**Background**

A purchasing body for technical colleges is tendering for a small quadcopter frame kit with propeller guards, supplied with motors and propellers. Students build it, fly it in sports halls and over short dry grass, crash it and mend it. The colleges need 2,000 kits a year. The maker is a small circuit-board and light-metal shop. Its router leaves inside corners of at least 1.2 mm radius, and there is money for two moulds.

**Goals**

- 330 mm between opposite motor axes, to suit the colleges' flight settings.
- Carry 200 g: a three-cell, 11.1 V pack of up to 105 x 35 x 25 mm, and a receiver. Controllers and wiring add about 60 g.
- Full thrust of at least twice the flying weight.
- On drifting into a flat wall at any heading, a guard touches before a propeller.
- Damage at one rotor is mended with hand tools, without glue or solder and without disturbing the other rotors.

**Constraints**

- At most 500 g with motors and propellers.
- Fits a storage tray 560 mm square and 115 mm high inside, pack fitted. Ground clearance is at least 20 mm.
- Motors are 2212-class: 1,350 rpm/V, 0.05 N m continuous, 0.08 N m and 12.5 A for a minute, 27.7 mm across, 16 x 19 mm M3 pattern, 3.17 mm shaft.
- Flight controllers have a 45 mm square of M3 holes, stand up to 20 mm high, and are mounted for plus or X flying. Speed controllers are up to 55 mm long.
- Each motor mount bears 6 N upward. The craft survives a flat drop from 100 mm at flying weight.
- Dry use, 0 to 35 °C.
- Works cost of €45 per kit without motors.

# The design

**What the craft must lift and survive**

1. *Flying weight.* I budget 450 g for the frame with motors and propellers. With 200 g of payload and 60 g of electronics it flies at 710 g, or 7.0 N. At the 500 g limit it would be 760 g, 7.5 N, so the rotors must give 15 N together.

2. *Load cases.* These are 6 N up at each motor, a 100 mm flat drop, and knocks on the guards. Students will break parts, so each breakable part is separate and cheap.

**Propellers that the given motor can turn**

3. *Three blades, 152 mm diameter, 114 mm pitch.* With the arms along its sides, the tray leaves (560 − 330)/2 = 115 mm for propeller and guard, which rules out 9-inch propellers. Torque rules out the next sizes down. The motor gives 60/(2π × 1,350) = 0.0071 N m/A. The 6-inch propeller needs about 0.06 N m at 11,500 rpm. A 7-inch one of like shape needs (7/6)^5 = 2.2 times as much at that speed. Even slowed to 10,000 rpm it takes 0.098 N m, above the 0.08 N m peak.

4. *Thrust.* With a thrust coefficient of 0.18, each rotor gives 0.18 × 1.2 × 192² × 0.152⁴ ≈ 4.3 N. Four give 17 N. Hover needs 1.7 N and about 0.024 N m per rotor, half the continuous rating. Full throttle exceeds that rating, so it is for a minute at most.

**Four tubes between two plates**

5. *Arms: 12 x 12 x 1 mm tube, aluminium 6063-T6.* A one-piece cross of 3 mm laminate with 20 mm wide arms would have fewer parts. Under 6 N, 107 mm out from the last hub screw, it bends 6 × 107³/(3 × 20,000 × 45) = 2.7 mm. The tube bends 0.04 mm, and a broken arm doesn't scrap the hub. Solid bar would add 30 g per arm and break the 500 g limit. At the outer hub screw, where the holes leave a section modulus of 116 mm³, stress is 6 × 107/116 = 5.5 MPa.

6. *Hub plates: 1.6 mm FR4 without copper.* They clamp each arm with M3 screws at 44 and 58 mm from the centre. Laminate cannot short a circuit board, and the shop already routes it. The upper plate has two 45 mm hole squares, 45° apart, for plus and X flying. The arms start at 38 mm, clear of the nuts on those holes.

**The pack above, turned between the arms**

7. *Deck on four 25 mm posts.* A pack under the hub would need the hub's underside at 20 + 25 = 45 mm, against 30.4 mm now. That raises the whole craft from 104 to 119 mm, too high for the tray. On the deck, the pack stays below the spinner tips and the controller has 25 mm beneath it.

8. *Deck at 45° to the arms.* All eight hub screws then lie outside it, so an arm comes out with the deck in place. With the deck along an arm, the overhanging pack would cover two of them. Blade tips pass 42 mm from the largest pack when it is centred.

**Arm ends that break cheaply**

9. *Motor seat: 2 mm FR4 tongue.* The motor's axis lies 17.5 mm past the tube's end, so its four screws are reached from below. At the outer seat screw, thrust gives 6 × 21.5/(8.3 × 2²/6) = 23 MPa. At 300 MPa the tongue bears 77 N. I estimate up to 51 N in the drop, with the pull of the wide guard. A 1.6 mm seat would bear 49 N, too little.

10. *Guard: 1.6 mm FR4, clamped between seat and motor.* Its rim stands 34 mm outside the blade tips over about 127°. A flat wall is never more than 45° off the nearest arm, so a full ring isn't needed. The rim lies 41 mm below the tips. A lead of 9.5 mm would let a blade touch first beyond 13° of tilt; 34 mm serves to about 40° and adds 1 g per guard. A guard at blade height would serve at any tilt, but needs struts about 40 mm tall, and the cost aim speaks for the flat sheet.

11. *Legs: a 1.6 mm FR4 plate on each side of the arm.* Leg screws cross the tube at 129.5 and 139.5 mm, and seat screws pass down it at 133.5 and 143.5 mm. The nearest are 4 mm apart on centres, so 3 mm screws pass each other. Between hub and legs, 65 mm of arm is free for a speed controller.

**Keeping the propellers on**

12. *Slit collet, cone washer and spinner nut.* A grub screw would mark the plain shaft and unbalance the rotor. At 0.5 N m the M5 nut pulls with 0.5/(0.2 × 0.005) = 500 N. On the 12° cone, with friction of 0.15, the jaws press with 500/tan 20.6° = 1,330 N. They hold 200 N or 0.3 N m, against 4.3 N and 0.08 N m.

13. *Two thread hands.* Clockwise rotors have left-hand threads, so drag tightens every nut. A groove marks those nuts and a dimple their studs.

**Making 2,000 kits**

- **Plates, legs, seats and guards:** routed FR4, with inside corners no tighter than 1.2 mm and round vents drilled. It needs no tooling to pay off and stays stiff beside a motor that may reach about 90 °C on a 35 °C day, an estimate to be tested.
- **Arms:** sawn, jig-drilled and clear anodised.
- **Posts, collets, washers, nuts:** turned aluminium. Collets are 7075-T6, the rest 6061-T6.
- **Propellers:** PA6-GF30. One mould per hand, each making 4,000 a year, uses both moulds; moulded arms would need a third.
- **Bought:** motors with leads and plugs, 24 M3 x 20, 16 patched M3 x 8 and 8 M3 x 6 screws, 16 lock nuts and 8 flanged lock nuts. The 8 mm flange carries the load towards the tube's side walls. For the pack, a 2 mm foam pad and a hook-and-loop strap, 3 g together, go loose in the box; neither is in the model yet.

**Building and mending**

1. Screw the posts to the upper plate. All post screws take thread locker.
2. Turn the plate over with its eight long screws in. Add arms, lower plate and lock nuts. Fit the deck.
3. Fix a pair of legs to each arm.
4. Join motor, guard and seat with four M3 x 8 screws that have a nylon locking patch. They end 4.4 mm above the motor's face. A 10 mm screw would reach 6.4 mm, into the winding at 6.3 mm.
5. Lower each unit on its arm and fit the flanged nuts with a socket driver; the legs leave a spanner little swing.
6. Fit collet, washer, propeller and nut.
7. The college ties the speed controllers along the arms. They hold the motor leads down, clear of the blades.
8. In the flight controller, the college sets self-levelling flight and limits roll and pitch to 20° each. Both together then tilt the craft by 28°, within the 30° that the guards are reckoned for; 30° each would give 41°.

Holes in the lower plate let a hex key reach the post screws.

**Check against the brief**

- **330 mm between axes:** met.
- **200 g payload:** met; about 4 MPa in the deck, whose laminate bears 300 MPa. A 35 mm wide pack overlaps the deck's screw heads and slots, so it lies on the kit's 2 mm pad, with the strap round the deck's edges.
- **Thrust twice the weight:** 2.4 times by estimate; to be tested.
- **Guard touches first:** met. At the 30° limit of tilt towards the wall, the rim still leads by 34 cos 30° − 41 sin 30° = 9 mm. Beyond about 40°, as in a tumble, a blade can touch first. A hard knock at a slant can also bend the thin rim down until a blade touches; how hard has to be worked out and tested, and the spokes widened if a drift can do it. Thin poles can also pass between guards.
- **Mending:** met. A 2 mm hex key, a 5.5 mm socket driver, a 2 mm pin and new ties for the speed controller do it without solder or disturbing other rotors. Plain motor screws would need fresh thread locker at each refit, which is a glue. The nylon locking patch takes its place, at a slightly higher price; how many refits it stands beside a hot motor has to be tested.
- **500 g:** met, about 450 g.
- **Tray:** met, 550 mm across and 104 mm high.
- **Ground clearance:** met, 25.6 mm under the hub screws.
- **Motor ratings:** met in hover, 0.024 against 0.05 N m. At full throttle a fresh pack, 12.6 V, drives an estimated 11.3 A against 12.5 A, too close to call met until measured. Nothing enforces the minute yet: the flight controller needs a throttle limit that keeps to both.
- **Motor and controller fits:** met. The seat's slots take hole spans of 15 to 19 mm. A flight controller on its 45 mm square stands 20 mm high in a 25 mm gap, and a 55 mm speed controller has 65 mm of arm.
- **6 N at the mount:** met, 23 of 300 MPa in the seat, 5.5 MPa in the arm against a yield of 170 MPa, and 52 N on a hub screw that clamps with 650 N.
- **100 mm drop:** to be tested, legs and guards included.
- **0 to 35 °C:** to be tested at full throttle.
- **€45:** not costed, so not shown; material, machining, moulds and bought parts have to be added up before release. Routed sheet, stock tube and only two moulds serve it.

The overhung seat can let the motor rock at some throttle settings. The overhang gives access to the screws, but the rocking stays an open fault. The seat's natural frequency has to be worked out and, with a thicker or wider tongue, kept clear of the rotor's 122 Hz in hover and up to 192 Hz at full throttle. Balanced propellers and a vibration test with the guards on must then confirm it.

design.py (build123d, millimetres) builds the pieces and their assembly, and ends with product, the parts list, where each made piece names the folder of its shop programs. Its other words: bodies: what moves as one, the first standing still; joins: how the copies of a body hold; joints: a tree, each at 0 in the pose drawn; cables: drawn only; order: each copy with the way it comes from, and how far; show: about six seconds of the product at work; carries: the load of its use; yearly: how many are made in a year; spec: the ratings, loads, sizes and flows of such a product; drives: what moves each axis; tools: tool points with their payload; balances: it walks, flies, swims or balances.

FILE: design.py
"""Quadcopter frame with propeller guards, fitted with four motors and propellers."""

import math

from build123d import *


# ---- Layout: the arms lie along x and y, the deck between them ----
WHEELBASE = 330
MOTOR_R = WHEELBASE / 2
ARM_ANGLES = (0, 90, 180, 270)  # right, back, left, front
DECK_ANGLE = 45
SHEET, SEAT_SHEET = 1.6, 2  # stock thicknesses of FR4
CORNER_R = 1.2  # the least inside radius of a routed plate
M3, M3_PITCH, M3_CORE, M3_HOLE = 3, 0.5, 2.5, 3.2
M5, M5_PITCH, M5_CORE = 5, 0.8, 4.2

# ---- Arm: square tube; places along it count from the hub's centre ----
ARM = 12
ARM_WALL = 1
ARM_CORNER = 0.5
ARM_START = 38
ARM_END = 147.5
ARM_Z = 38
ROOT_SCREWS = (44, 58)
SEAT_SCREWS = (133.5, 143.5)
LEG_SCREWS = (129.5, 139.5)
SPARE_HOLE = 2.5  # across the arm at its outer root screw

# ---- Hub plates ----
HUB_FLATS = 90
HUB_SHOULDER = 49  # where the flats end and a lug begins
LUG_END, LUG_ROOT_W, LUG_TIP_W = 61.5, 22, 17
HUB_EYE = 21
PETALS, PETAL_IN, PETAL_OUT, PETAL_SPOKE, PETAL_R = 8, 13, 25, 5, 1.5
BOARD_SQUARE = 45  # flight controller face: 45 x 45 mm, M3, in plus and in X position
LOWER_EYE = 50
LOWER_HOLES = (35, 20)  # x, y; one in each quadrant

# ---- Deck and posts ----
POST_D, POST_H = 5, 25
POST_THREAD, POST_DRILLED, POST_MOUTH = 6, 7.5, 3.3
POST_PITCH = (78, 36)
DECK = (84, 42)
DECK_EAR_R = 6
DECK_SLOT, DECK_SLOT_PITCH, DECK_SLOT_R = (66, 6), 14.5, 1.5

# ---- Leg: places along the arm, heights above the floor ----
LEG_TOP, LEG_KNEE_IN, LEG_KNEE_OUT = 42.5, 30, 32.5
LEG_HEAD = (126.5, 143)
LEG_FOOT = (112.5, 120.5)
LEG_WINDOW = ((128.5, 27), (134, 27), (123.5, 11), (120, 11))

# ---- Motor seat and guard, about the motor's axis ----
SEAT_POINT = 14
SEAT_TONGUE, SEAT_TONGUE_W = 34.5, 11.5
MOTOR_SPAN = (15, 19)  # motor face: slots for the 16 x 19 mm M3 pattern
MOTOR_EYE = 8  # clears the shaft's clip
VENT_D, VENT_AT = 4, 8.8  # cooling air leaves between the screws, through motor base, guard and seat
GUARD_R, GUARD_ARC, GUARD_RIM = 110, 127, 2.5  # the rim leads the blade tips up to about 40 degrees of tilt
GUARD_SPOKE, GUARD_MID_SPOKE = 2.5, 4
GUARD_FOCUS = 4  # the edge spokes meet this far outboard of the axis
GUARD_HUB_R = 13
GUARD_FILLET = 2.5

# ---- Motor: 2212 outrunner, 12 teeth and 14 poles; heights from its mounting face ----
MOTOR_D, MOTOR_H = 27.7, 26
MOTOR_HOLES = (19, 16)
BASE_H, BASE_RIM, BASE_CHAMFER = 4, 5.5, (2, 3.5)
TUBE_D, TUBE_COLLAR, TUBE_STEP = 10, 12, 6.8
STATOR_D, STACK, STACK_Z, TEETH = 22, 12, 8.5, 12
YOKE_D, TOOTH_W, SHOE_T, SHOE_ARC = 13, 1.6, 0.8, 23
COIL_R, COIL_W, COIL_END = (6.9, 9.8), (3.4, 4.9), 1.7
STAR_RING = (7, 8.4, 1)  # the wires from coil to coil: inner and outer radius, height
POLES, MAGNET_T, MAGNET_ARC, AIR_GAP = 14, 1.6, 21, 0.25
RING_Z, RING_TOP = 6, 23
CAP_CHAMFER = 0.5
CAP_T, CAP_SPIGOT, CAP_WALL = 2.5, 1.5, 1
CAP_BOSS_D, CAP_BOSS_H = 8, 2
CAP_VENTS, CAP_VENT, CAP_VENT_AT = 6, 7, 9.5  # they run out through the rim, and leave a crown of spokes
SHAFT_D, SHAFT_ENDS = 3.17, (-1.6, 37)
BEARING_D, BEARING_W, BEARING_Z = 7.94, 3.57, 0.5  # shielded R2-5
BEARING_SPLIT, SHIELD_GAP = 4.6, 0.1
THRUST_WASHER = (4.6, 0.3)  # diameter, thickness
CLIP_D, CLIP_GROOVE, CLIP_T, CLIP_GAP = 6, 2.3, 0.6, 100
LEAD_D, LEAD_PITCH, LEAD_Z, LEAD_ANGLE = 1.6, 1.8, 3.3, 45
LEAD_TAIL = 7.7
SLEEVE_WALL, SLEEVE_INSIDE = 0.3, 3  # heat-shrink tube; its length in the notch of the base
SLEEVE_BEND_R, SLEEVE_BEND = 8, 50
SLEEVE_T = LEAD_D + 2 * SLEEVE_WALL
LEAD_NOTCH = 2 * LEAD_PITCH + SLEEVE_T  # it grips the sleeve
MOTOR_TURNS = (90, 270, 0, 90)  # how each motor is turned on its seat
PLUG_D, PLUG_L, PLUG_CUP_D, PLUG_CUP_L = 2, 8, 2.4, 3  # 2 mm bullet plug with its solder cup
PLUG_SLEEVE_LAP = 3  # the sleeve covers the cup and this much of the lead

# ---- Propeller adapter; heights from the collet's lower end ----
COLLET_Z = 29  # above the motor's mounting face
COLLET_D, COLLET_CONE, COLLET_L = 8, 7, 20.5
COLLET_BORE, COLLET_DRILL, COLLET_DRILLED = 8.5, 3, 9.2
COLLET_SLIT, COLLET_SLIT_L = 0.6, 7.5  # the jaws are free for 2.8 above the washer's cone
COLLET_THREAD = 8
COLLET_MARK = 2  # a dimple in the end of a left-hand stud
ADAPTER_D = 11
CONE_Z, CONE_H, CONE_BEVEL = 2, 5.5, 1.2
CONE_BORE = 6
NUT_H, NUT_SKIRT, NUT_NOSE_R = 12.5, 3, 2
# A bottoming tap leaves 6.9 of full thread in the nut. The stud brings 5, or 6.5 through a spare propeller's 6 mm hub, and draws up by 0.3
NUT_THREAD, NUT_DRILLED = 8.5, 9.8
NUT_MARK_Z, NUT_MARK_W, NUT_MARK_DEPTH = 1.2, 0.6, 0.2  # the groove round a left-hand nut
TOMMY_D, TOMMY_Z = 2, 9.7
EDGE = 0.3  # chamfer of turned edges
LEAD_IN = 0.5  # chamfer of a thread's start
DRILL_POINT = 140

# ---- Propeller: three blades, 6 x 4.5 inch ----
BLADES, PROP_PITCH, BLADE_STEEPEST = 3, 114, 27
PROP_HUB_D, PROP_HUB_H, PROP_DRAFT = 12, 7.5, 1
PROP_BORE = 5.1  # propeller face: reamed for an M5 stud
ARROW_L, ARROW_W, ARROW_DEPTH, ARROW_AT = 3, 1.6, 0.3, 4.2  # sunk in the hub's top, it points the way of turning
BLADE_Z, BLADE_LAND = 4.2, 0.6  # the blade's middle above the hub's foot; its blunt edges
BLADE_ROWS = (  # radius, leading edge, trailing edge, thickness
    (3, 4, -4, 2.4), (10, 5.3, -5.3, 2.3), (18, 6.5, -6.6, 2.1), (27, 7.3, -7.4, 1.9), (38, 7.6, -7.8, 1.7), (48, 7.3, -7.7, 1.5),
    (57, 6.4, -7.1, 1.35), (65, 5.1, -6.2, 1.2), (71, 3.4, -5.2, 1.1), (74.5, 1.4, -4.4, 1), (76, -1, -3.6, 0.9))
AEROFOIL = ((0.1, 0.65), (0.33, 1), (0.65, 0.72))  # the back's rise along the chord, from the leading edge
PROP_ANGLES = (10, 106, 60, 60)

# ---- Screws ISO 7380 M3, lock nuts ISO 10511 M3, and flanged lock nuts M3 ----
LONG_SCREW, MOTOR_SCREW, POST_SCREW = 20, 8, 6
HEAD_D, HEAD_H, HEAD_RIM, HEAD_TOP, KEY, KEY_DEPTH = 5.7, 1.65, 0.25, 2.6, 2, 1.1
NUT_FLATS, NUT_HEX_H, NUT_COLLAR_D, LOCK_NUT_H = 5.5, 2.4, 5.2, 4
# Frame screws take 0.4 N m, 650 N. Plates lead that into the tube's corners; under the seats the nut has a flange, on which the wall bears 1,800 N
FLANGE_D, FLANGE_T = 8, 0.8

# ---- Levels ----
ARM_BOTTOM, ARM_TOP = ARM_Z - ARM / 2, ARM_Z + ARM / 2
HUB_BOTTOM, HUB_TOP = ARM_BOTTOM - SHEET, ARM_TOP + SHEET
DECK_Z = HUB_TOP + POST_H
GUARD_Z = ARM_TOP + SEAT_SHEET
MOTOR_Z = GUARD_Z + SHEET
STACK_TOP = STACK_Z + STACK
RING_BORE = STATOR_D + 2 * (AIR_GAP + MAGNET_T)
CLIP_Z = BEARING_Z - THRUST_WASHER[1] - CLIP_T
PROP_Z = COLLET_Z + CONE_Z + CONE_H
UP = (Align.CENTER, Align.CENTER, Align.MIN)
DOWN = (Align.CENTER, Align.CENTER, Align.MAX)


def polar(radius, angle):
    return radius * math.cos(math.radians(angle)), radius * math.sin(math.radians(angle))


def turned(x, y, angle):
    return polar(math.hypot(x, y), math.degrees(math.atan2(y, x)) + angle)


def point_depth(d):
    """How far a drill's point reaches past its full diameter."""
    return d / 2 / math.tan(math.radians(DRILL_POINT / 2))


def cone_radius(z):
    """The collet's cone at z above its lower end."""
    return (COLLET_D - (COLLET_D - M5) * z / COLLET_CONE) / 2


DECK_POSTS = [(i * POST_PITCH[0] / 2, j * POST_PITCH[1] / 2) for i in (1, -1) for j in (1, -1)]
POSTS = [turned(x, y, DECK_ANGLE) for x, y in DECK_POSTS]
ROOTS = [polar(r, a) for a in ARM_ANGLES for r in ROOT_SCREWS]
MOTOR_FIXINGS = [polar(MOTOR_HOLES[k % 2] / 2, a) for k, a in enumerate(ARM_ANGLES)]
VENTS = [polar(VENT_AT, LEAD_ANGLE + a) for a in ARM_ANGLES]  # in the motor, the leads take the place of the first


# ---------------------------------------------------------------- frame

def hub_outline():
    """A square with a tapered lug at each corner, and the holes that both hub plates have."""
    flat_end = HUB_FLATS / math.sqrt(2) - HUB_SHOULDER
    half = [(HUB_SHOULDER, flat_end), (HUB_SHOULDER, LUG_ROOT_W / 2), (LUG_END, LUG_TIP_W / 2)]
    lug = [(x, -y) for x, y in half] + half[::-1]
    with BuildSketch() as outline:
        Polygon(*[turned(x, y, a) for a in ARM_ANGLES for x, y in lug], align=None)
        fillet(outline.vertices(), CORNER_R)
        with Locations(*ROOTS, *POSTS):
            Circle(M3_HOLE / 2, mode=Mode.SUBTRACT)
    return outline.sketch


def petal():
    with BuildSketch() as opening:
        apex = PETAL_SPOKE / 2 / math.sin(math.pi / PETALS)
        x, y = polar(2 * PETAL_OUT, 180 / PETALS)
        Polygon((apex, 0), (apex + x, -y), (apex + x, y), align=None)
        Circle(PETAL_OUT, mode=Mode.INTERSECT)
        Circle(PETAL_IN, mode=Mode.SUBTRACT)
        fillet(opening.vertices(), PETAL_R)
    return opening.sketch


def make_upper_plate():
    outline, opening = hub_outline(), petal()
    with BuildPart() as plate:
        with BuildSketch():
            add(outline)
            Circle(HUB_EYE / 2, mode=Mode.SUBTRACT)
            with PolarLocations(0, PETALS, start_angle=180 / PETALS):
                add(opening, mode=Mode.SUBTRACT)
            with PolarLocations(BOARD_SQUARE / math.sqrt(2), 8):
                Circle(M3_HOLE / 2, mode=Mode.SUBTRACT)
        extrude(amount=SHEET)
    return plate.part


def make_lower_plate():
    outline = hub_outline()
    with BuildPart() as plate:
        with BuildSketch():
            add(outline)
            Circle(LOWER_EYE / 2, mode=Mode.SUBTRACT)
            with GridLocations(2 * LOWER_HOLES[0], 2 * LOWER_HOLES[1], 2, 2):
                Circle(M3_HOLE / 2, mode=Mode.SUBTRACT)
        extrude(amount=SHEET)
    return plate.part


def make_deck():
    with BuildPart() as deck:
        with BuildSketch() as plan:
            Rectangle(*DECK)
            with Locations(*DECK_POSTS):
                Circle(DECK_EAR_R)
            fillet([v for v in plan.vertices() if abs(abs(v.X) - DECK[0] / 2) < 0.01 or abs(abs(v.Y) - DECK[1] / 2) < 0.01], CORNER_R)
            with GridLocations(0, DECK_SLOT_PITCH, 1, 3):
                RectangleRounded(*DECK_SLOT, DECK_SLOT_R, mode=Mode.SUBTRACT)
            with Locations(*DECK_POSTS):
                Circle(M3_HOLE / 2, mode=Mode.SUBTRACT)
        extrude(amount=SHEET)
    return deck.part


def make_post():
    with BuildPart() as post:
        Cylinder(POST_D / 2, POST_H, align=UP)
        chamfer(post.edges().filter_by(GeomType.CIRCLE), EDGE)
        for end in (Plane.XY, Plane((0, 0, POST_H), z_dir=(0, 0, -1))):
            with Locations(end):
                Cone(POST_MOUTH / 2, 0, POST_MOUTH / 2, align=UP, mode=Mode.SUBTRACT)
                Cylinder(M3 / 2, POST_THREAD, align=UP, mode=Mode.SUBTRACT)
                Cylinder(M3_CORE / 2, POST_DRILLED, align=UP, mode=Mode.SUBTRACT)
            with Locations(end.offset(POST_DRILLED)):
                Cone(M3_CORE / 2, 0, point_depth(M3_CORE), align=UP, mode=Mode.SUBTRACT)
    return post.part


def make_arm():
    """Along x, with the hub's centre at the origin."""
    with BuildPart() as arm:
        with BuildSketch(Plane.YZ.offset(ARM_START)):
            RectangleRounded(ARM, ARM, ARM_CORNER)
            Rectangle(ARM - 2 * ARM_WALL, ARM - 2 * ARM_WALL, mode=Mode.SUBTRACT)
        extrude(amount=ARM_END - ARM_START)
        with BuildSketch():
            with Locations(*[(x, 0) for x in ROOT_SCREWS + SEAT_SCREWS]):
                Circle(M3_HOLE / 2)
        extrude(amount=ARM, both=True, mode=Mode.SUBTRACT)
        with BuildSketch(Plane.XZ):
            with Locations(*[(x, 0) for x in LEG_SCREWS]):
                Circle(M3_HOLE / 2)
            with Locations((ROOT_SCREWS[1], 0)):
                Circle(SPARE_HOLE / 2)
        extrude(amount=ARM, both=True, mode=Mode.SUBTRACT)
    return arm.part


def make_leg():
    """Lying flat: x along the arm, y the height above the floor."""
    with BuildPart() as leg:
        with BuildSketch() as side:
            Polygon((LEG_FOOT[0], 0), (LEG_FOOT[1], 0), (LEG_HEAD[1], LEG_KNEE_OUT), (LEG_HEAD[1], LEG_TOP),
                    (LEG_HEAD[0], LEG_TOP), (LEG_HEAD[0], LEG_KNEE_IN), align=None)
            Polygon(*LEG_WINDOW[::-1], align=None, mode=Mode.SUBTRACT)
            fillet(side.vertices(), CORNER_R)
            with Locations(*[(x, ARM_Z) for x in LEG_SCREWS]):
                Circle(M3_HOLE / 2, mode=Mode.SUBTRACT)
        extrude(amount=SHEET)
    return leg.part


def motor_face():
    """The openings under a motor, alike in seat and guard."""
    with BuildSketch() as openings:
        Circle(MOTOR_EYE / 2)
        with PolarLocations(sum(MOTOR_SPAN) / 4, 4):
            SlotCenterToCenter((MOTOR_SPAN[1] - MOTOR_SPAN[0]) / 2, M3_HOLE)
    return openings.sketch


def make_motor_seat():
    """Notched under the vents; the tongue keeps its full width past the inner two."""
    openings = motor_face()
    with BuildPart() as seat:
        with BuildSketch() as plan:
            RegularPolygon(SEAT_POINT, 4)
            with Locations(*VENTS):
                Circle(VENT_D / 2, mode=Mode.SUBTRACT)
            Rectangle(SEAT_TONGUE, SEAT_TONGUE_W, align=(Align.MAX, Align.CENTER))
            mouths = [v for v in plan.vertices() if VENT_AT < math.hypot(v.X, v.Y) < VENT_AT + VENT_D / 2]
            fillet([v for v in plan.vertices() if v not in mouths], CORNER_R)
            add(openings, mode=Mode.SUBTRACT)
            with Locations(*[(x - MOTOR_R, 0) for x in SEAT_SCREWS]):
                Circle(M3_HOLE / 2, mode=Mode.SUBTRACT)
        extrude(amount=SEAT_SHEET)
    return seat.part


def guard_fan(radius, inset):
    """The sector between the outer edges of the two edge spokes, drawn in by inset."""
    x, y = polar(GUARD_R, GUARD_ARC / 2)
    angle = math.degrees(math.atan2(y, x - GUARD_FOCUS))
    apex = GUARD_FOCUS + (inset - GUARD_SPOKE / 2) / math.sin(math.radians(angle))
    dx, dy = polar(4 * radius, angle)
    with BuildSketch() as fan:
        Polygon((apex, 0), (apex + dx, -dy), (apex + dx, dy), align=None)
        Circle(radius, mode=Mode.INTERSECT)
    return fan.sketch


def make_guard():
    whole, inside, openings = guard_fan(GUARD_R, 0), guard_fan(GUARD_R - GUARD_RIM, GUARD_SPOKE), motor_face()
    with BuildPart() as guard:
        with BuildSketch() as plan:
            add(whole)
            add(inside, mode=Mode.SUBTRACT)
            Rectangle(GUARD_R - GUARD_RIM / 2, GUARD_MID_SPOKE, align=(Align.MIN, Align.CENTER))
            Circle(GUARD_HUB_R)
            fillet([v for v in plan.vertices() if abs(v.Y) > 1 and (v.X > GUARD_R - 2 * GUARD_RIM or v.X < GUARD_HUB_R)], GUARD_FILLET)
            fillet([v for v in plan.vertices() if abs(v.Y) > GUARD_R / 2], CORNER_R)
            add(openings, mode=Mode.SUBTRACT)
            with Locations(*VENTS):
                Circle(VENT_D / 2, mode=Mode.SUBTRACT)
        extrude(amount=SHEET)
    return guard.part


# ---------------------------------------------------------------- adapter and propeller

def make_collet_ccw():
    with BuildPart() as collet:
        with BuildSketch(Plane.XZ):
            Polygon((SHAFT_D / 2 + EDGE, 0), (COLLET_D / 2, 0), (M5 / 2, COLLET_CONE), (M5 / 2, COLLET_L - LEAD_IN), (M5 / 2 - LEAD_IN, COLLET_L),
                    (0, COLLET_L), (0, COLLET_DRILLED + point_depth(COLLET_DRILL)), (COLLET_DRILL / 2, COLLET_DRILLED),
                    (COLLET_DRILL / 2, COLLET_BORE), (SHAFT_D / 2, COLLET_BORE), (SHAFT_D / 2, EDGE), align=None)
        revolve(axis=Axis.Z)
        with PolarLocations(0, 2, angular_range=180):
            Box(2 * COLLET_D, COLLET_SLIT, COLLET_SLIT_L, align=UP, mode=Mode.SUBTRACT)
    return collet.part


def make_collet_cw():
    right_hand = make_collet_ccw()
    with BuildPart() as collet:
        add(right_hand)
        with Locations((0, 0, COLLET_L)):
            Cone(0, COLLET_MARK / 2, COLLET_MARK / 2, align=DOWN, mode=Mode.SUBTRACT)
    return collet.part


CONE_DEPTH = COLLET_CONE * (COLLET_D - CONE_BORE) / (COLLET_D - M5) - CONE_Z


def make_cone_washer():
    r = ADAPTER_D / 2
    with BuildPart() as washer:
        with BuildSketch(Plane.XZ):
            Polygon((cone_radius(CONE_Z), 0), (r - CONE_BEVEL, 0), (r, CONE_BEVEL), (r, CONE_H - EDGE), (r - EDGE, CONE_H),
                    (CONE_BORE / 2, CONE_H), (CONE_BORE / 2, CONE_DEPTH), align=None)
        revolve(axis=Axis.Z)
    return washer.part


def ogive():
    """The spinner's flank: its radius, and the point (r, z) where it runs into the nose."""
    across, along = ADAPTER_D / 2 - NUT_NOSE_R, NUT_H - NUT_NOSE_R - NUT_SKIRT
    between = (across ** 2 + along ** 2) / (2 * across)
    rise = along / between
    return between + NUT_NOSE_R, (NUT_NOSE_R * math.sqrt(1 - rise ** 2), NUT_H - NUT_NOSE_R + NUT_NOSE_R * rise)


def make_spinner_nut_ccw():
    r, (flank, blend) = ADAPTER_D / 2, ogive()
    with BuildPart() as nut:
        with BuildSketch(Plane.XZ):
            with BuildLine():
                Polyline((0, NUT_H), (0, NUT_DRILLED + point_depth(M5_CORE)), (M5_CORE / 2, NUT_DRILLED), (M5_CORE / 2, NUT_THREAD),
                         (M5 / 2, NUT_THREAD), (M5 / 2, EDGE), (M5 / 2 + EDGE, 0), (r - EDGE, 0), (r, EDGE), (r, NUT_SKIRT))
                RadiusArc((r, NUT_SKIRT), blend, -flank)
                RadiusArc(blend, (0, NUT_H), -NUT_NOSE_R)
            make_face()
        revolve(axis=Axis.Z)
        with Locations(Pos(0, 0, TOMMY_Z) * Rot(90, 0, 0)):
            Cylinder(TOMMY_D / 2, ADAPTER_D, mode=Mode.SUBTRACT)
    return nut.part


def make_spinner_nut_cw():
    right_hand = make_spinner_nut_ccw()
    with BuildPart() as nut:
        add(right_hand)
        with BuildSketch(Plane.XY.offset(NUT_MARK_Z)):
            Circle(ADAPTER_D)
            Circle(ADAPTER_D / 2 - NUT_MARK_DEPTH, mode=Mode.SUBTRACT)
        extrude(amount=NUT_MARK_W, mode=Mode.SUBTRACT)
    return nut.part


def blade_height(radius, y):
    """The height of the middle of the blade's edges, on a helix of the propeller's pitch."""
    return BLADE_Z + y * min(PROP_PITCH / (2 * math.pi * radius), math.tan(math.radians(BLADE_STEEPEST)))


def blade(hand):
    """One blade along x: flat-bottomed aerofoils. hand is 1 for anticlockwise, -1 for clockwise."""
    with BuildPart() as one:
        for radius, lead, trail, thick in BLADE_ROWS:
            def at(share, rise):
                y = lead + (trail - lead) * share
                return hand * y, blade_height(radius, y) - BLADE_LAND / 2 + rise

            back = [at(0, BLADE_LAND), *(at(s, BLADE_LAND + f * (thick - BLADE_LAND)) for s, f in AEROFOIL), at(1, BLADE_LAND)]
            with BuildSketch(Plane.YZ.offset(radius)):
                with BuildLine():
                    Spline(*back)
                    Polyline(back[-1], at(1, 0), at(0, 0), back[0])
                make_face()
        loft()
    return one.part


def make_propeller_ccw():
    one, r, draft = blade(1), PROP_HUB_D / 2, math.tan(math.radians(PROP_DRAFT))
    with BuildPart() as propeller:
        with BuildSketch(Plane.XZ):
            Polygon((0, 0), (r - draft * BLADE_Z, 0), (r, BLADE_Z), (r - draft * (PROP_HUB_H - BLADE_Z), PROP_HUB_H), (0, PROP_HUB_H), align=None)
        revolve(axis=Axis.Z)
        with PolarLocations(0, BLADES):
            add(one)
        Cylinder(PROP_BORE / 2, PROP_HUB_H, align=UP, mode=Mode.SUBTRACT)
        Cone(PROP_BORE / 2 + EDGE, PROP_BORE / 2, EDGE, align=UP, mode=Mode.SUBTRACT)
        with BuildSketch(Plane.XY.offset(PROP_HUB_H)):
            with PolarLocations(ARROW_AT, BLADES, start_angle=180 / BLADES):
                Polygon((-ARROW_W / 2, -ARROW_L / 2), (ARROW_W / 2, -ARROW_L / 2), (0, ARROW_L / 2), align=None)
        extrude(amount=-ARROW_DEPTH, mode=Mode.SUBTRACT)
    return propeller.part


def make_propeller_cw():
    other_hand = make_propeller_ccw()
    with BuildPart() as propeller:
        mirror(other_hand, about=Plane.XZ)
    return propeller.part


# ---------------------------------------------------------------- the bought motor, part by part

def make_ring(outer, inner, height):
    with BuildPart() as ring:
        Cylinder(outer / 2, height, align=UP)
        Cylinder(inner / 2, height, align=UP, mode=Mode.SUBTRACT)
    return ring.part


def make_motor_base():
    r, seat, step = MOTOR_D / 2, BEARING_D / 2, TUBE_STEP / 2
    low, high = BEARING_Z + BEARING_W, STACK_TOP - BEARING_W
    with BuildPart() as base:
        with BuildSketch(Plane.XZ):
            Polygon((seat, 0), (r - BASE_CHAMFER[0], 0), (r, BASE_CHAMFER[1]), (r, BASE_RIM), (RING_BORE / 2, BASE_RIM), (RING_BORE / 2, BASE_H),
                    (TUBE_COLLAR / 2, BASE_H), (TUBE_COLLAR / 2, STACK_Z), (TUBE_D / 2, STACK_Z), (TUBE_D / 2, STACK_TOP),
                    (seat, STACK_TOP), (seat, high), (step, high), (step, low), (seat, low), align=None)
        revolve(axis=Axis.Z)
        with Locations(*MOTOR_FIXINGS):
            Cylinder(M3 / 2, BASE_H, align=UP, mode=Mode.SUBTRACT)
        with Locations(*VENTS[1:]):
            Cylinder(VENT_D / 2, BASE_H, align=UP, mode=Mode.SUBTRACT)
        with Locations(Rot(0, 0, LEAD_ANGLE) * Pos(TUBE_COLLAR / 2 + EDGE, 0, LEAD_Z - SLEEVE_T / 2)):
            Box(r, LEAD_NOTCH, BASE_RIM, align=(Align.MIN, Align.CENTER, Align.MIN), mode=Mode.SUBTRACT)
    return base.part


def make_motor_stator():
    r = STATOR_D / 2
    with BuildPart() as stator:
        with BuildSketch(Plane.XY.offset(STACK_Z)):
            with PolarLocations(0, TEETH):
                Polygon((0, 0), polar(2 * r, -SHOE_ARC / 2), polar(2 * r, SHOE_ARC / 2), align=None)
            Circle(r, mode=Mode.INTERSECT)
            Circle(r - SHOE_T, mode=Mode.SUBTRACT)
            with PolarLocations(0, TEETH):
                Rectangle(r - SHOE_T / 2, TOOTH_W, align=(Align.MIN, Align.CENTER))
            Circle(YOKE_D / 2)
            Circle(TUBE_D / 2, mode=Mode.SUBTRACT)
        extrude(amount=STACK)
    return stator.part


def make_motor_winding():
    """Twelve coils, the wires between them, and the three tails that the leads are soldered to."""
    middle, ring_z = STACK_Z + STACK / 2, STACK_Z - COIL_END - STAR_RING[2] / 2
    with BuildPart() as coil:
        for radius, width in zip(COIL_R, COIL_W):
            with BuildSketch(Plane((radius, 0, middle), x_dir=(0, 1, 0), z_dir=(1, 0, 0))):
                RectangleRounded(width, STACK + 2 * COIL_END, 0.4 * width)
        loft()
        with Locations((0, 0, middle)):
            Box(STATOR_D, TOOTH_W, STACK, mode=Mode.SUBTRACT)
    with BuildPart() as winding:
        with BuildSketch(Plane.XY.offset(ring_z)):
            Circle(STAR_RING[1])
            Circle(STAR_RING[0], mode=Mode.SUBTRACT)
        extrude(amount=STAR_RING[2])
        with PolarLocations(0, TEETH):
            add(coil.part)
        with BuildSketch(Plane.XY.offset(LEAD_Z - LEAD_D / 2)):
            with Locations(*[turned(LEAD_TAIL, k * LEAD_PITCH, LEAD_ANGLE) for k in (-1, 0, 1)]):
                Circle(LEAD_D / 4)
        extrude(amount=ring_z + EDGE - LEAD_Z + LEAD_D / 2)
    return winding.part


def make_motor_magnet():
    with BuildPart() as magnet:
        with BuildSketch(Plane.XY.offset(STACK_Z)):
            Polygon((0, 0), polar(MOTOR_D, -MAGNET_ARC / 2), polar(MOTOR_D, MAGNET_ARC / 2), align=None)
            Circle(RING_BORE / 2, mode=Mode.INTERSECT)
            Circle(RING_BORE / 2 - MAGNET_T, mode=Mode.SUBTRACT)
        extrude(amount=STACK)
    return magnet.part


def make_motor_cap():
    r, bore, under, top = MOTOR_D / 2, SHAFT_D / 2, MOTOR_H - CAP_T, MOTOR_H + CAP_BOSS_H
    spigot, boss, nose = RING_BORE / 2, CAP_BOSS_D / 2, BEARING_SPLIT / 2
    with BuildPart() as cap:
        with BuildSketch(Plane.XZ):
            Polygon((bore, STACK_TOP), (nose, STACK_TOP), (boss, under), (spigot - CAP_WALL, under), (spigot - CAP_WALL, RING_TOP - CAP_SPIGOT),
                    (spigot, RING_TOP - CAP_SPIGOT), (spigot, RING_TOP), (r, RING_TOP), (r, MOTOR_H - CAP_CHAMFER),
                    (r - CAP_CHAMFER, MOTOR_H), (boss, MOTOR_H), (boss, top - EDGE), (boss - EDGE, top), (bore, top), align=None)
        revolve(axis=Axis.Z)
        with BuildSketch(Plane.XY.offset(under)):
            with PolarLocations((CAP_VENT_AT + r) / 2, CAP_VENTS):
                SlotCenterToCenter(r - CAP_VENT_AT, CAP_VENT)
        extrude(amount=CAP_T, mode=Mode.SUBTRACT)
    return cap.part


def make_motor_shaft():
    with BuildPart() as shaft:
        with Locations((0, 0, SHAFT_ENDS[0])):
            Cylinder(SHAFT_D / 2, SHAFT_ENDS[1] - SHAFT_ENDS[0], align=UP)
        chamfer(shaft.edges().filter_by(GeomType.CIRCLE), EDGE)
        with BuildSketch(Plane.XY.offset(CLIP_Z)):
            Circle(SHAFT_D)
            Circle(CLIP_GROOVE / 2, mode=Mode.SUBTRACT)
        extrude(amount=CLIP_T, mode=Mode.SUBTRACT)
    return shaft.part


def make_motor_clip():
    with BuildPart() as clip:
        with BuildSketch(Plane.XY.offset(CLIP_Z)):
            Circle(CLIP_D / 2)
            Circle(CLIP_GROOVE / 2, mode=Mode.SUBTRACT)
            Polygon((0, 0), polar(CLIP_D, -CLIP_GAP / 2), polar(CLIP_D, CLIP_GAP / 2), align=None, mode=Mode.SUBTRACT)
        extrude(amount=CLIP_T)
    return clip.part


def sleeve_way():
    """The middle of the lead sleeve, along x: level in the notch of the base, then bent upward."""
    with BuildLine(Plane.XZ) as way:
        Line((MOTOR_D / 2 - SLEEVE_INSIDE, LEAD_Z), (MOTOR_D / 2, LEAD_Z))
        CenterArc((MOTOR_D / 2, LEAD_Z + SLEEVE_BEND_R), SLEEVE_BEND_R, -90, SLEEVE_BEND)
    return way.wire()


def make_lead_sleeve():
    way = sleeve_way()
    with BuildPart() as sleeve:
        with BuildSketch(Plane(way @ 0, x_dir=(0, 1, 0), z_dir=way % 0)):
            SlotCenterToCenter(2 * LEAD_PITCH, SLEEVE_T)
            SlotCenterToCenter(2 * LEAD_PITCH, LEAD_D, mode=Mode.SUBTRACT)
        sweep(path=way)
    return sleeve.part


def make_plug_sleeve():
    cup, neck = PLUG_CUP_D / 2, LEAD_D / 2
    bore = [(neck, -PLUG_SLEEVE_LAP), (neck, -PLUG_SLEEVE_LAP / 2), (cup, 0), (cup, PLUG_CUP_L)]
    with BuildPart() as sleeve:
        with BuildSketch(Plane.XZ):
            Polygon(*[(r + SLEEVE_WALL, z) for r, z in bore], *bore[::-1], align=None)
        revolve(axis=Axis.Z)
    return sleeve.part


def make_lead_plug():
    with BuildPart() as plug:
        Cylinder(PLUG_D / 2, PLUG_L, align=UP)
        fillet(plug.edges().sort_by(Axis.Z)[-1], 0.4 * PLUG_D)
        Cylinder(PLUG_CUP_D / 2, PLUG_CUP_L, align=UP)
    return plug.part


# ---------------------------------------------------------------- standard parts

def make_screw(length):
    with BuildPart() as screw:
        with BuildSketch(Plane.XZ):
            with BuildLine():
                Polyline((HEAD_TOP / 2, HEAD_H), (0, HEAD_H), (0, -length), (M3 / 2 - EDGE, -length), (M3 / 2, EDGE - length),
                         (M3 / 2, 0), (HEAD_D / 2, 0), (HEAD_D / 2, HEAD_RIM))
                RadiusArc((HEAD_D / 2, HEAD_RIM), (HEAD_TOP / 2, HEAD_H), -M3)
            make_face()
        revolve(axis=Axis.Z)
        with BuildSketch(Plane.XY.offset(HEAD_H)):
            RegularPolygon(KEY / 2, 6, major_radius=False)
        extrude(amount=-KEY_DEPTH, mode=Mode.SUBTRACT)
    return screw.part


def make_lock_nut():
    with BuildPart() as nut:
        with BuildSketch():
            RegularPolygon(NUT_FLATS / 2, 6, major_radius=False)
        extrude(amount=NUT_HEX_H)
        Cylinder(NUT_COLLAR_D / 2, LOCK_NUT_H, align=UP)
        fillet(nut.edges().sort_by(Axis.Z)[-1], 2 * EDGE)
        Cylinder(M3 / 2, LOCK_NUT_H, align=UP, mode=Mode.SUBTRACT)
    return nut.part


def make_flange_nut():
    plain, flange = make_lock_nut(), make_ring(FLANGE_D, M3, FLANGE_T)
    with BuildPart() as nut:
        add(flange)
        with Locations((0, 0, FLANGE_T)):
            add(plain)
    return nut.part


# ---------------------------------------------------------------- places

ARMS = [Rot(0, 0, a) for a in ARM_ANGLES]
AXES = [polar(MOTOR_R, a) for a in ARM_ANGLES]
MOTORS = [Pos(x, y, MOTOR_Z) * Rot(0, 0, turn) for (x, y), turn in zip(AXES, MOTOR_TURNS)]
ROTORS = [Pos(x, y, MOTOR_Z) * Rot(0, 0, turn) for (x, y), turn in zip(AXES, PROP_ANGLES)]
BEARING_LEVELS = (BEARING_Z, STACK_TOP - BEARING_W)
FLIP = Rot(180, 0, 0)
HEAD_SIDES = (-1, 1, 1, -1)  # the side of each arm that the heads of its leg screws are on
LEG_FACE = ARM / 2 + SHEET

# The three leads of each motor past their sleeve, from its mounting face. Their ends stay 5 mm clear of the blades
LEAD_WAYS = (
    (((-16, 18, 14), (-13, 23, 22)), ((-13, 20, 16), (-8, 24, 22)), ((-11, 23, 16), (-4, 28, 21))),
    (((21, -18, 17), (22, -6, 26), (27, 20, 29)), ((21, -16, 13), (25, -9, 22), (31, 20, 27)), ((27, -9, 18), (30, 1, 24), (35, 20, 27))),
    (((24, 16, 13), (37, 8, 16), (50, -3, 16)), ((22, 23, 16), (29, 31, 22)), ((20, 26, 15), (23, 37, 21), (20, 48, 25))),
    (((-23, 18, 12), (-27, 30, 19)), ((-21, 21, 14), (-22, 36, 21)), ((-18, 24, 13), (-17, 35, 20))),
)
PORTS = [m * Rot(0, 0, LEAD_ANGLE) for m in MOTORS]


def lead(motor, phase):
    """Points and directions of one lead: from its tail of the winding, out through the sleeve, to its plug."""
    place = PORTS[motor] * Pos(0, (phase - 1 if motor in (1, 2) else 1 - phase) * LEAD_PITCH, 0)
    sleeved = sleeve_way().moved(place)
    way = [((place * Pos(LEAD_TAIL + LEAD_D / 4, 0, LEAD_Z)).position, sleeved % 0)]
    way += [(sleeved @ t, sleeved % t) for t in (SLEEVE_INSIDE / sleeved.length, 0.6, 1)]
    points = [sleeved @ 1, *(MOTORS[motor].position + Vector(p) for p in LEAD_WAYS[motor][phase])]
    way += [(p, ((p - a).normalized() + (b - p).normalized()).normalized()) for a, p, b in zip(points, points[1:], points[2:])]
    last = (points[-1] - points[-2]).normalized()
    return [*way, (points[-1] - last * PLUG_SLEEVE_LAP, last), (points[-1], last)]


LEADS = [lead(motor, phase) for motor in range(4) for phase in range(3)]
PLUGS = [Plane(way[-1][0], z_dir=way[-1][1]).location for way in LEADS]

if __name__ == "__main__":
    arm, leg, post, seat, guard = make_arm(), make_leg(), make_post(), make_motor_seat(), make_guard()
    collet_cw, collet_ccw, cone_washer = make_collet_cw(), make_collet_ccw(), make_cone_washer()
    spinner_cw, spinner_ccw = make_spinner_nut_cw(), make_spinner_nut_ccw()
    propeller_cw, propeller_ccw = make_propeller_cw(), make_propeller_ccw()
    base, stator, winding, magnet = make_motor_base(), make_motor_stator(), make_motor_winding(), make_motor_magnet()
    cap, shaft, clip = make_motor_cap(), make_motor_shaft(), make_motor_clip()
    lead_sleeve, plug, plug_sleeve = make_lead_sleeve(), make_lead_plug(), make_plug_sleeve()
    flux_ring = make_ring(MOTOR_D, RING_BORE, RING_TOP - RING_Z)
    outer_ring, inner_ring = make_ring(BEARING_D, BEARING_SPLIT + 2 * SHIELD_GAP, BEARING_W), make_ring(BEARING_SPLIT, SHAFT_D, BEARING_W)
    thrust_washer = make_ring(THRUST_WASHER[0], SHAFT_D, THRUST_WASHER[1])
    long_screw, motor_screw, post_screw = make_screw(LONG_SCREW), make_screw(MOTOR_SCREW), make_screw(POST_SCREW)
    lock_nut, flange_nut = make_lock_nut(), make_flange_nut()

    assembly = Compound(children=[
        Pos(0, 0, HUB_BOTTOM) * make_lower_plate(),  # Lower plate-1
        Pos(0, 0, ARM_TOP) * make_upper_plate(),  # Upper plate-1
        Pos(0, 0, DECK_Z) * Rot(0, 0, DECK_ANGLE) * make_deck(),  # Deck-1
        *[Pos(x, y, HUB_TOP) * post for x, y in POSTS],  # Post
        *[Pos(x, y, ARM_TOP) * FLIP * post_screw for x, y in POSTS],  # Post screw
        *[Pos(x, y, DECK_Z + SHEET) * post_screw for x, y in POSTS],  # Post screw
        *[a * Pos(0, 0, ARM_Z) * arm for a in ARMS],  # Arm
        *[Pos(x, y, HUB_TOP) * long_screw for x, y in ROOTS],  # Frame screw
        *[Pos(x, y, HUB_BOTTOM) * FLIP * lock_nut for x, y in ROOTS],  # Lock nut
        *[a * Pos(0, y, 0) * Rot(90, 0, 0) * leg for a in ARMS for y in (-ARM / 2, LEG_FACE)],  # Leg
        *[a * Pos(x, s * LEG_FACE, ARM_Z) * Rot(-90 * s, 0, 0) * long_screw for a, s in zip(ARMS, HEAD_SIDES) for x in LEG_SCREWS],  # Frame screw
        *[a * Pos(x, -s * LEG_FACE, ARM_Z) * Rot(90 * s, 0, 0) * lock_nut for a, s in zip(ARMS, HEAD_SIDES) for x in LEG_SCREWS],  # Lock nut
        *[a * Pos(MOTOR_R, 0, ARM_TOP) * seat for a in ARMS],  # Motor seat
        *[a * Pos(x, 0, GUARD_Z) * long_screw for a in ARMS for x in SEAT_SCREWS],  # Frame screw
        *[a * Pos(x, 0, ARM_BOTTOM) * FLIP * flange_nut for a in ARMS for x in SEAT_SCREWS],  # Flange nut
        *[a * Pos(MOTOR_R, 0, GUARD_Z) * guard for a in ARMS],  # Guard
        *[m * Pos(x, y, ARM_TOP - MOTOR_Z) * FLIP * motor_screw for m in MOTORS for x, y in MOTOR_FIXINGS],  # Motor screw
        *[m * base for m in MOTORS],  # Motor base
        *[m * stator for m in MOTORS],  # Motor stator
        *[m * winding for m in MOTORS],  # Motor winding
        *[m * Pos(0, 0, z) * outer_ring for m in MOTORS for z in BEARING_LEVELS],  # Bearing outer ring
        *[r * Pos(0, 0, z) * inner_ring for r in ROTORS for z in BEARING_LEVELS],  # Bearing inner ring
        *[r * shaft for r in ROTORS],  # Motor shaft
        *[r * Pos(0, 0, CLIP_Z + CLIP_T) * thrust_washer for r in ROTORS],  # Motor washer
        *[r * clip for r in ROTORS],  # Motor clip
        *[r * cap for r in ROTORS],  # Motor cap
        *[r * Pos(0, 0, RING_Z) * flux_ring for r in ROTORS],  # Motor ring
        *[r * Rot(0, 0, k * 360 / POLES) * magnet for r in ROTORS for k in range(POLES)],  # Motor magnet
        *[p * lead_sleeve for p in PORTS],  # Lead sleeve
        *[p * plug for p in PLUGS],  # Lead plug
        *[p * plug_sleeve for p in PLUGS],  # Plug sleeve
        *[r * Pos(0, 0, COLLET_Z) * collet_cw for r in ROTORS[0::2]],  # Collet CW
        *[r * Pos(0, 0, COLLET_Z) * collet_ccw for r in ROTORS[1::2]],  # Collet CCW
        *[r * Pos(0, 0, COLLET_Z + CONE_Z) * cone_washer for r in ROTORS],  # Cone washer
        *[r * Pos(0, 0, PROP_Z) * propeller_cw for r in ROTORS[0::2]],  # Propeller CW
        *[r * Pos(0, 0, PROP_Z) * propeller_ccw for r in ROTORS[1::2]],  # Propeller CCW
        *[r * Pos(0, 0, PROP_Z + PROP_HUB_H) * spinner_cw for r in ROTORS[0::2]],  # Spinner nut CW
        *[r * Pos(0, 0, PROP_Z + PROP_HUB_H) * spinner_ccw for r in ROTORS[1::2]],  # Spinner nut CCW
    ])


# ---------------------------------------------------------------- the product

def copies(name, station, each=1, after=0):
    """The copies of a piece at one arm (0 to 3), which has each of them; after: those that are numbered earlier."""
    return [f"{name}-{after + station * each + k + 1}" for k in range(each)]


def everywhere(name, each=1, after=0):
    return [c for station in range(4) for c in copies(name, station, each, after)]


def handed(name, station):
    """The copy, at one arm, of a piece that comes in two hands."""
    return f"{name} {'CCW' if station % 2 else 'CW'}-{station // 2 + 1}"


def fixed_part(station):
    parts = (("Motor base", 1), ("Motor stator", 1), ("Motor winding", 1), ("Bearing outer ring", 2), ("Lead sleeve", 1))
    return [c for name, each in parts for c in copies(name, station, each)]


def bell(station):
    parts = (("Motor shaft", 1), ("Motor cap", 1), ("Motor ring", 1), ("Motor magnet", POLES), ("Bearing inner ring", 2), ("Motor washer", 1), ("Motor clip", 1))
    return [c for name, each in parts for c in copies(name, station, each)]


def put(names, way, travel):
    return {"put": names, "from": list(way), "travel": travel}


def arm_end_steps(station):
    """One leg is pinned to the arm by its two screws, and the other is hung on their ends. The drive's two screws lead it on to the arm."""
    heads = (*polar(HEAD_SIDES[station], ARM_ANGLES[station] + 90), 0)
    nuts = [-v for v in heads]
    legs = copies("Leg", station, 2)[::HEAD_SIDES[station]]
    group = f"{ROTOR_NAMES[station]} drive"
    return [
        put(legs[1:], heads, 20), put(copies("Frame screw", station, 2, 8), heads, 25),
        put(legs[:1], nuts, 20), put(copies("Lock nut", station, 2, 8), nuts, 10),
        {"group": group, "steps": [
            {"put": fixed_part(station) + bell(station)},
            put(copies("Guard", station), BELOW, 10), put(copies("Motor seat", station), BELOW, 10),
            put(copies("Motor screw", station, 4), BELOW, 15), put(copies("Frame screw", station, 2, 16), ABOVE, 25)]},
        put([f"@{group}"], ABOVE, 25), put(copies("Flange nut", station, 2), BELOW, 10)]


ABOVE, BELOW = (0, 0, 1), (0, 0, -1)
ROTOR_NAMES = ("right rotor", "back rotor", "left rotor", "front rotor")
SENSES = (-1, 1, -1, 1)  # anticlockwise from above is 1
# Glass-epoxy laminate without copper, 300 MPa in bending: a seat's tongue bears 77 N at the motor, and a pair of legs 70 N sideways
LAMINATE = {"material": "FR4", "finish": "black plastic"}
BRIGHT = {"material": "aluminium 6061-T6", "finish": "aluminium"}
STRONG = {"material": "aluminium 7075-T6", "finish": "aluminium"}
NYLON = {"material": "PA6-GF30", "finish": "#ffa826 plastic"}
# Clockwise rotors have left-hand threads, so that the propeller's drag tightens every nut
STUD_THREAD = {"male": True, "d": M5, "pitch": M5_PITCH, "from": [0, 0, COLLET_L], "to": [0, 0, COLLET_L - COLLET_THREAD]}
SPINNER_THREAD = {"male": False, "d": M5, "pitch": M5_PITCH, "from": [0, 0, 0], "to": [0, 0, NUT_THREAD]}
MOTOR = "brushless outrunner motor 2212, 1350 rpm/V, 11.1 V, 12.5 A"
PLUG = "bullet plug 2 mm, 20 A, with heat-shrink sleeve"

# 1350 rpm/V gives 0.0071 N m/A: the rated 0.05 N m at 8 A, and 0.08 N m at 12.5 A, the motor's limit for a minute.
# At a flying mass of 710 g a rotor hovers at 7,300 rpm, 0.024 N m and 4 A. Full throttle on 11.1 V is 11,500 rpm, 0.06 N m,
# 9 A and 4.3 N, so the four lift 2.4 times that mass; a full pack, 12.6 V, drives 11.3 A.
# The propeller's wash, 14 m/s, takes 0.3 W/K off the bell, and 0.2 W/K off the winding on its way from the cap's vents to those
# in base, guard and seat. The motor loses 7 W in hover and runs 20 K warm, 23 W and 46 K at its rating, 28 W and 56 K at full throttle.
RATED, PEAK, RPM = 0.05, 0.08, 11500

product = {
    "name": "Quadcopter frame with guards, motors and propellers",
    "yearly": 2000,
    "pieces": {
        "Lower plate": {"folder": "lower_plate", **LAMINATE},
        "Upper plate": {"folder": "upper_plate", **LAMINATE},
        "Deck": {"folder": "deck", **LAMINATE},
        "Leg": {"folder": "leg", **LAMINATE},
        "Motor seat": {"folder": "motor_seat", **LAMINATE},
        "Guard": {"folder": "guard", **LAMINATE},
        "Arm": {"folder": "arm", "material": "aluminium 6063-T6", "finish": "aluminium"},
        "Post": {"folder": "post", **BRIGHT},
        "Collet CW": {"folder": "collet_cw", **STRONG, "threads": [{**STUD_THREAD, "left": True}]},
        "Collet CCW": {"folder": "collet_ccw", **STRONG, "threads": [STUD_THREAD]},
        "Cone washer": {"folder": "cone_washer", **BRIGHT},
        "Spinner nut CW": {"folder": "spinner_nut_cw", **BRIGHT, "threads": [{**SPINNER_THREAD, "left": True}]},
        "Spinner nut CCW": {"folder": "spinner_nut_ccw", **BRIGHT, "threads": [SPINNER_THREAD]},
        "Propeller CW": {"folder": "propeller_cw", **NYLON},
        "Propeller CCW": {"folder": "propeller_ccw", **NYLON},
        "Frame screw": {"bought": f"ISO7380 M3x{LONG_SCREW}", "finish": "zinc steel"},
        "Motor screw": {"bought": f"button-head screw M3x{MOTOR_SCREW} with nylon locking patch", "material": "steel", "finish": "zinc steel", "grams": 0.64, "threads": [
            {"male": True, "d": M3, "pitch": M3_PITCH, "from": [0, 0, -MOTOR_SCREW], "to": [0, 0, -M3_PITCH]}]},
        "Post screw": {"bought": f"ISO7380 M3x{POST_SCREW}", "finish": "blackened steel"},
        "Lock nut": {"bought": "ISO10511 M3"},
        "Flange nut": {"bought": "flanged nylon-insert lock nut M3", "material": "steel", "finish": "zinc steel", "grams": 0.7, "threads": [
            {"male": False, "d": M3, "pitch": M3_PITCH, "from": [0, 0, 0], "to": [0, 0, FLANGE_T + NUT_HEX_H]}]},
        "Motor base": {"bought": MOTOR, "material": "aluminium", "finish": "black paint", "grams": 6.5, "threads": [
            {"male": False, "d": M3, "pitch": M3_PITCH, "from": [x, y, 0], "to": [x, y, BASE_H]} for x, y in MOTOR_FIXINGS]},
        "Motor stator": {"bought": MOTOR, "material": "electrical steel", "finish": "dark green paint", "grams": 12},
        "Motor winding": {"bought": MOTOR, "material": "copper", "finish": "copper", "grams": 8},
        "Bearing outer ring": {"bought": MOTOR, "material": "steel", "finish": "steel", "grams": 0.6},
        "Bearing inner ring": {"bought": MOTOR, "material": "steel", "finish": "steel", "grams": 0.2},
        "Motor shaft": {"bought": MOTOR, "material": "stainless steel", "finish": "steel", "grams": 2.4},
        "Motor washer": {"bought": MOTOR, "material": "brass", "finish": "brass", "grams": 0.02},
        "Motor clip": {"bought": MOTOR, "material": "spring steel", "finish": "blackened steel", "grams": 0.08},
        "Motor cap": {"bought": MOTOR, "material": "aluminium", "finish": "black paint", "grams": 3.8},
        "Motor ring": {"bought": MOTOR, "material": "steel", "finish": "#242628 paint", "grams": 11},
        "Motor magnet": {"bought": MOTOR, "material": "neodymium", "finish": "nickel", "grams": 0.6},
        "Lead sleeve": {"bought": MOTOR, "material": "polyolefin", "finish": "black rubber", "grams": 0.06},
        "Lead plug": {"bought": PLUG, "material": "brass", "finish": "tin", "grams": 0.15},
        "Plug sleeve": {"bought": PLUG, "material": "polyolefin", "finish": "black rubber", "grams": 0.02},
    },
    "bodies": {
        "frame": ["Lower plate-1"],
        **{name: [*bell(s), handed("Collet", s), *copies("Cone washer", s), handed("Propeller", s), handed("Spinner nut", s)]
           for s, name in enumerate(ROTOR_NAMES)},
    },
    "joins": [[handed("Collet", s), f"Motor shaft-{s + 1}", "clamp"] for s in range(4)],
    "joints": [{"name": name, "type": "hinge", "on": "frame", "moves": name, "at": [*at, MOTOR_Z + STACK_Z], "axis": [0, 0, sense]}
               for name, at, sense in zip(ROTOR_NAMES, AXES, SENSES)],
    "drives": [{"joint": name, "by": [f"Motor stator-{s + 1}", f"Motor ring-{s + 1}"], "rated": RATED, "peak": PEAK, "speed": RPM * 6, "brake": False}
               for s, name in enumerate(ROTOR_NAMES)],
    "tools": [{"on": "Deck-1", "at": [0, 0, DECK_Z + SHEET], "payload_kg": 0.2}],
    "balances": True,  # it flies once the buyer has fitted a pack and controllers
    # Power rail: the buyer's three-cell pack, 11.1 V, 37 A at full throttle and 50 A at most, strapped on the deck.
    # Logic rail: 5 V, 2 A, from a speed controller's regulator to the flight controller on the upper plate's 45 mm square.
    # Each motor: its own speed controller of 15 to 30 A, by three 20 AWG leads and 20 A plugs. No brake, encoder or fan.
    # The controller is tied on the arm and holds the leads down; its sleeved sockets cover the pins. Swapping two plugs reverses a motor.
    # Stop: disarming by radio, or pulling the pack's plug. The speed controllers' low-voltage cut-off protects the cells.
    "cables": [{"d": LEAD_D, "finish": "black rubber", "through": [["frame", list(p), list(w)] for p, w in way]} for way in LEADS],
    "order": [
        {"put": ["Upper plate-1"]}, put(everywhere("Post"), ABOVE, 10), put(everywhere("Post screw"), BELOW, 10),
        # The hub is built upside down in a nest that backs the screws' heads and sets the arms square: the screws pilot arms and lower plate
        put(everywhere("Frame screw", 2), ABOVE, 25), put(everywhere("Arm"), BELOW, 25),
        put(["Lower plate-1"], BELOW, 20), put(everywhere("Lock nut", 2), BELOW, 10),
        put(["Deck-1"], ABOVE, 10), put(everywhere("Post screw", 1, 4), ABOVE, 10),
        *[step for s in range(4) for step in arm_end_steps(s)],
        put(everywhere("Lead plug", 3) + everywhere("Plug sleeve", 3), ABOVE, 10),  # they come with the motors, soldered to the leads
        put([handed("Collet", s) for s in range(4)], ABOVE, 15), put(everywhere("Cone washer"), ABOVE, 25),
        put([handed("Propeller", s) for s in range(4)], ABOVE, 20), put([handed("Spinner nut", s) for s in range(4)], ABOVE, 15),
    ],
    "show": [
        {"move": dict(zip(ROTOR_NAMES, turns)), "seconds": seconds, "steady": True} for turns, seconds in (
            ((180, 180, 180, 180), 1), ((900, 900, 900, 900), 1.5), ((1380, 1860, 1380, 1860), 1.5),
            ((2340, 2580, 1860, 2580), 1.5), ((2520, 2760, 2040, 2760), 1))],
    "carries": [{"on": ["Deck-1"], "newtons": 2}],
    "spec": {
        "grams": 450,
        "volts": 11.1,
        "loads": [{"on": f"Motor base-{s + 1}", "newtons": 6, "way": [0, 0, 1], "at": [*AXES[s], MOTOR_Z]} for s in range(4)],
    },
}
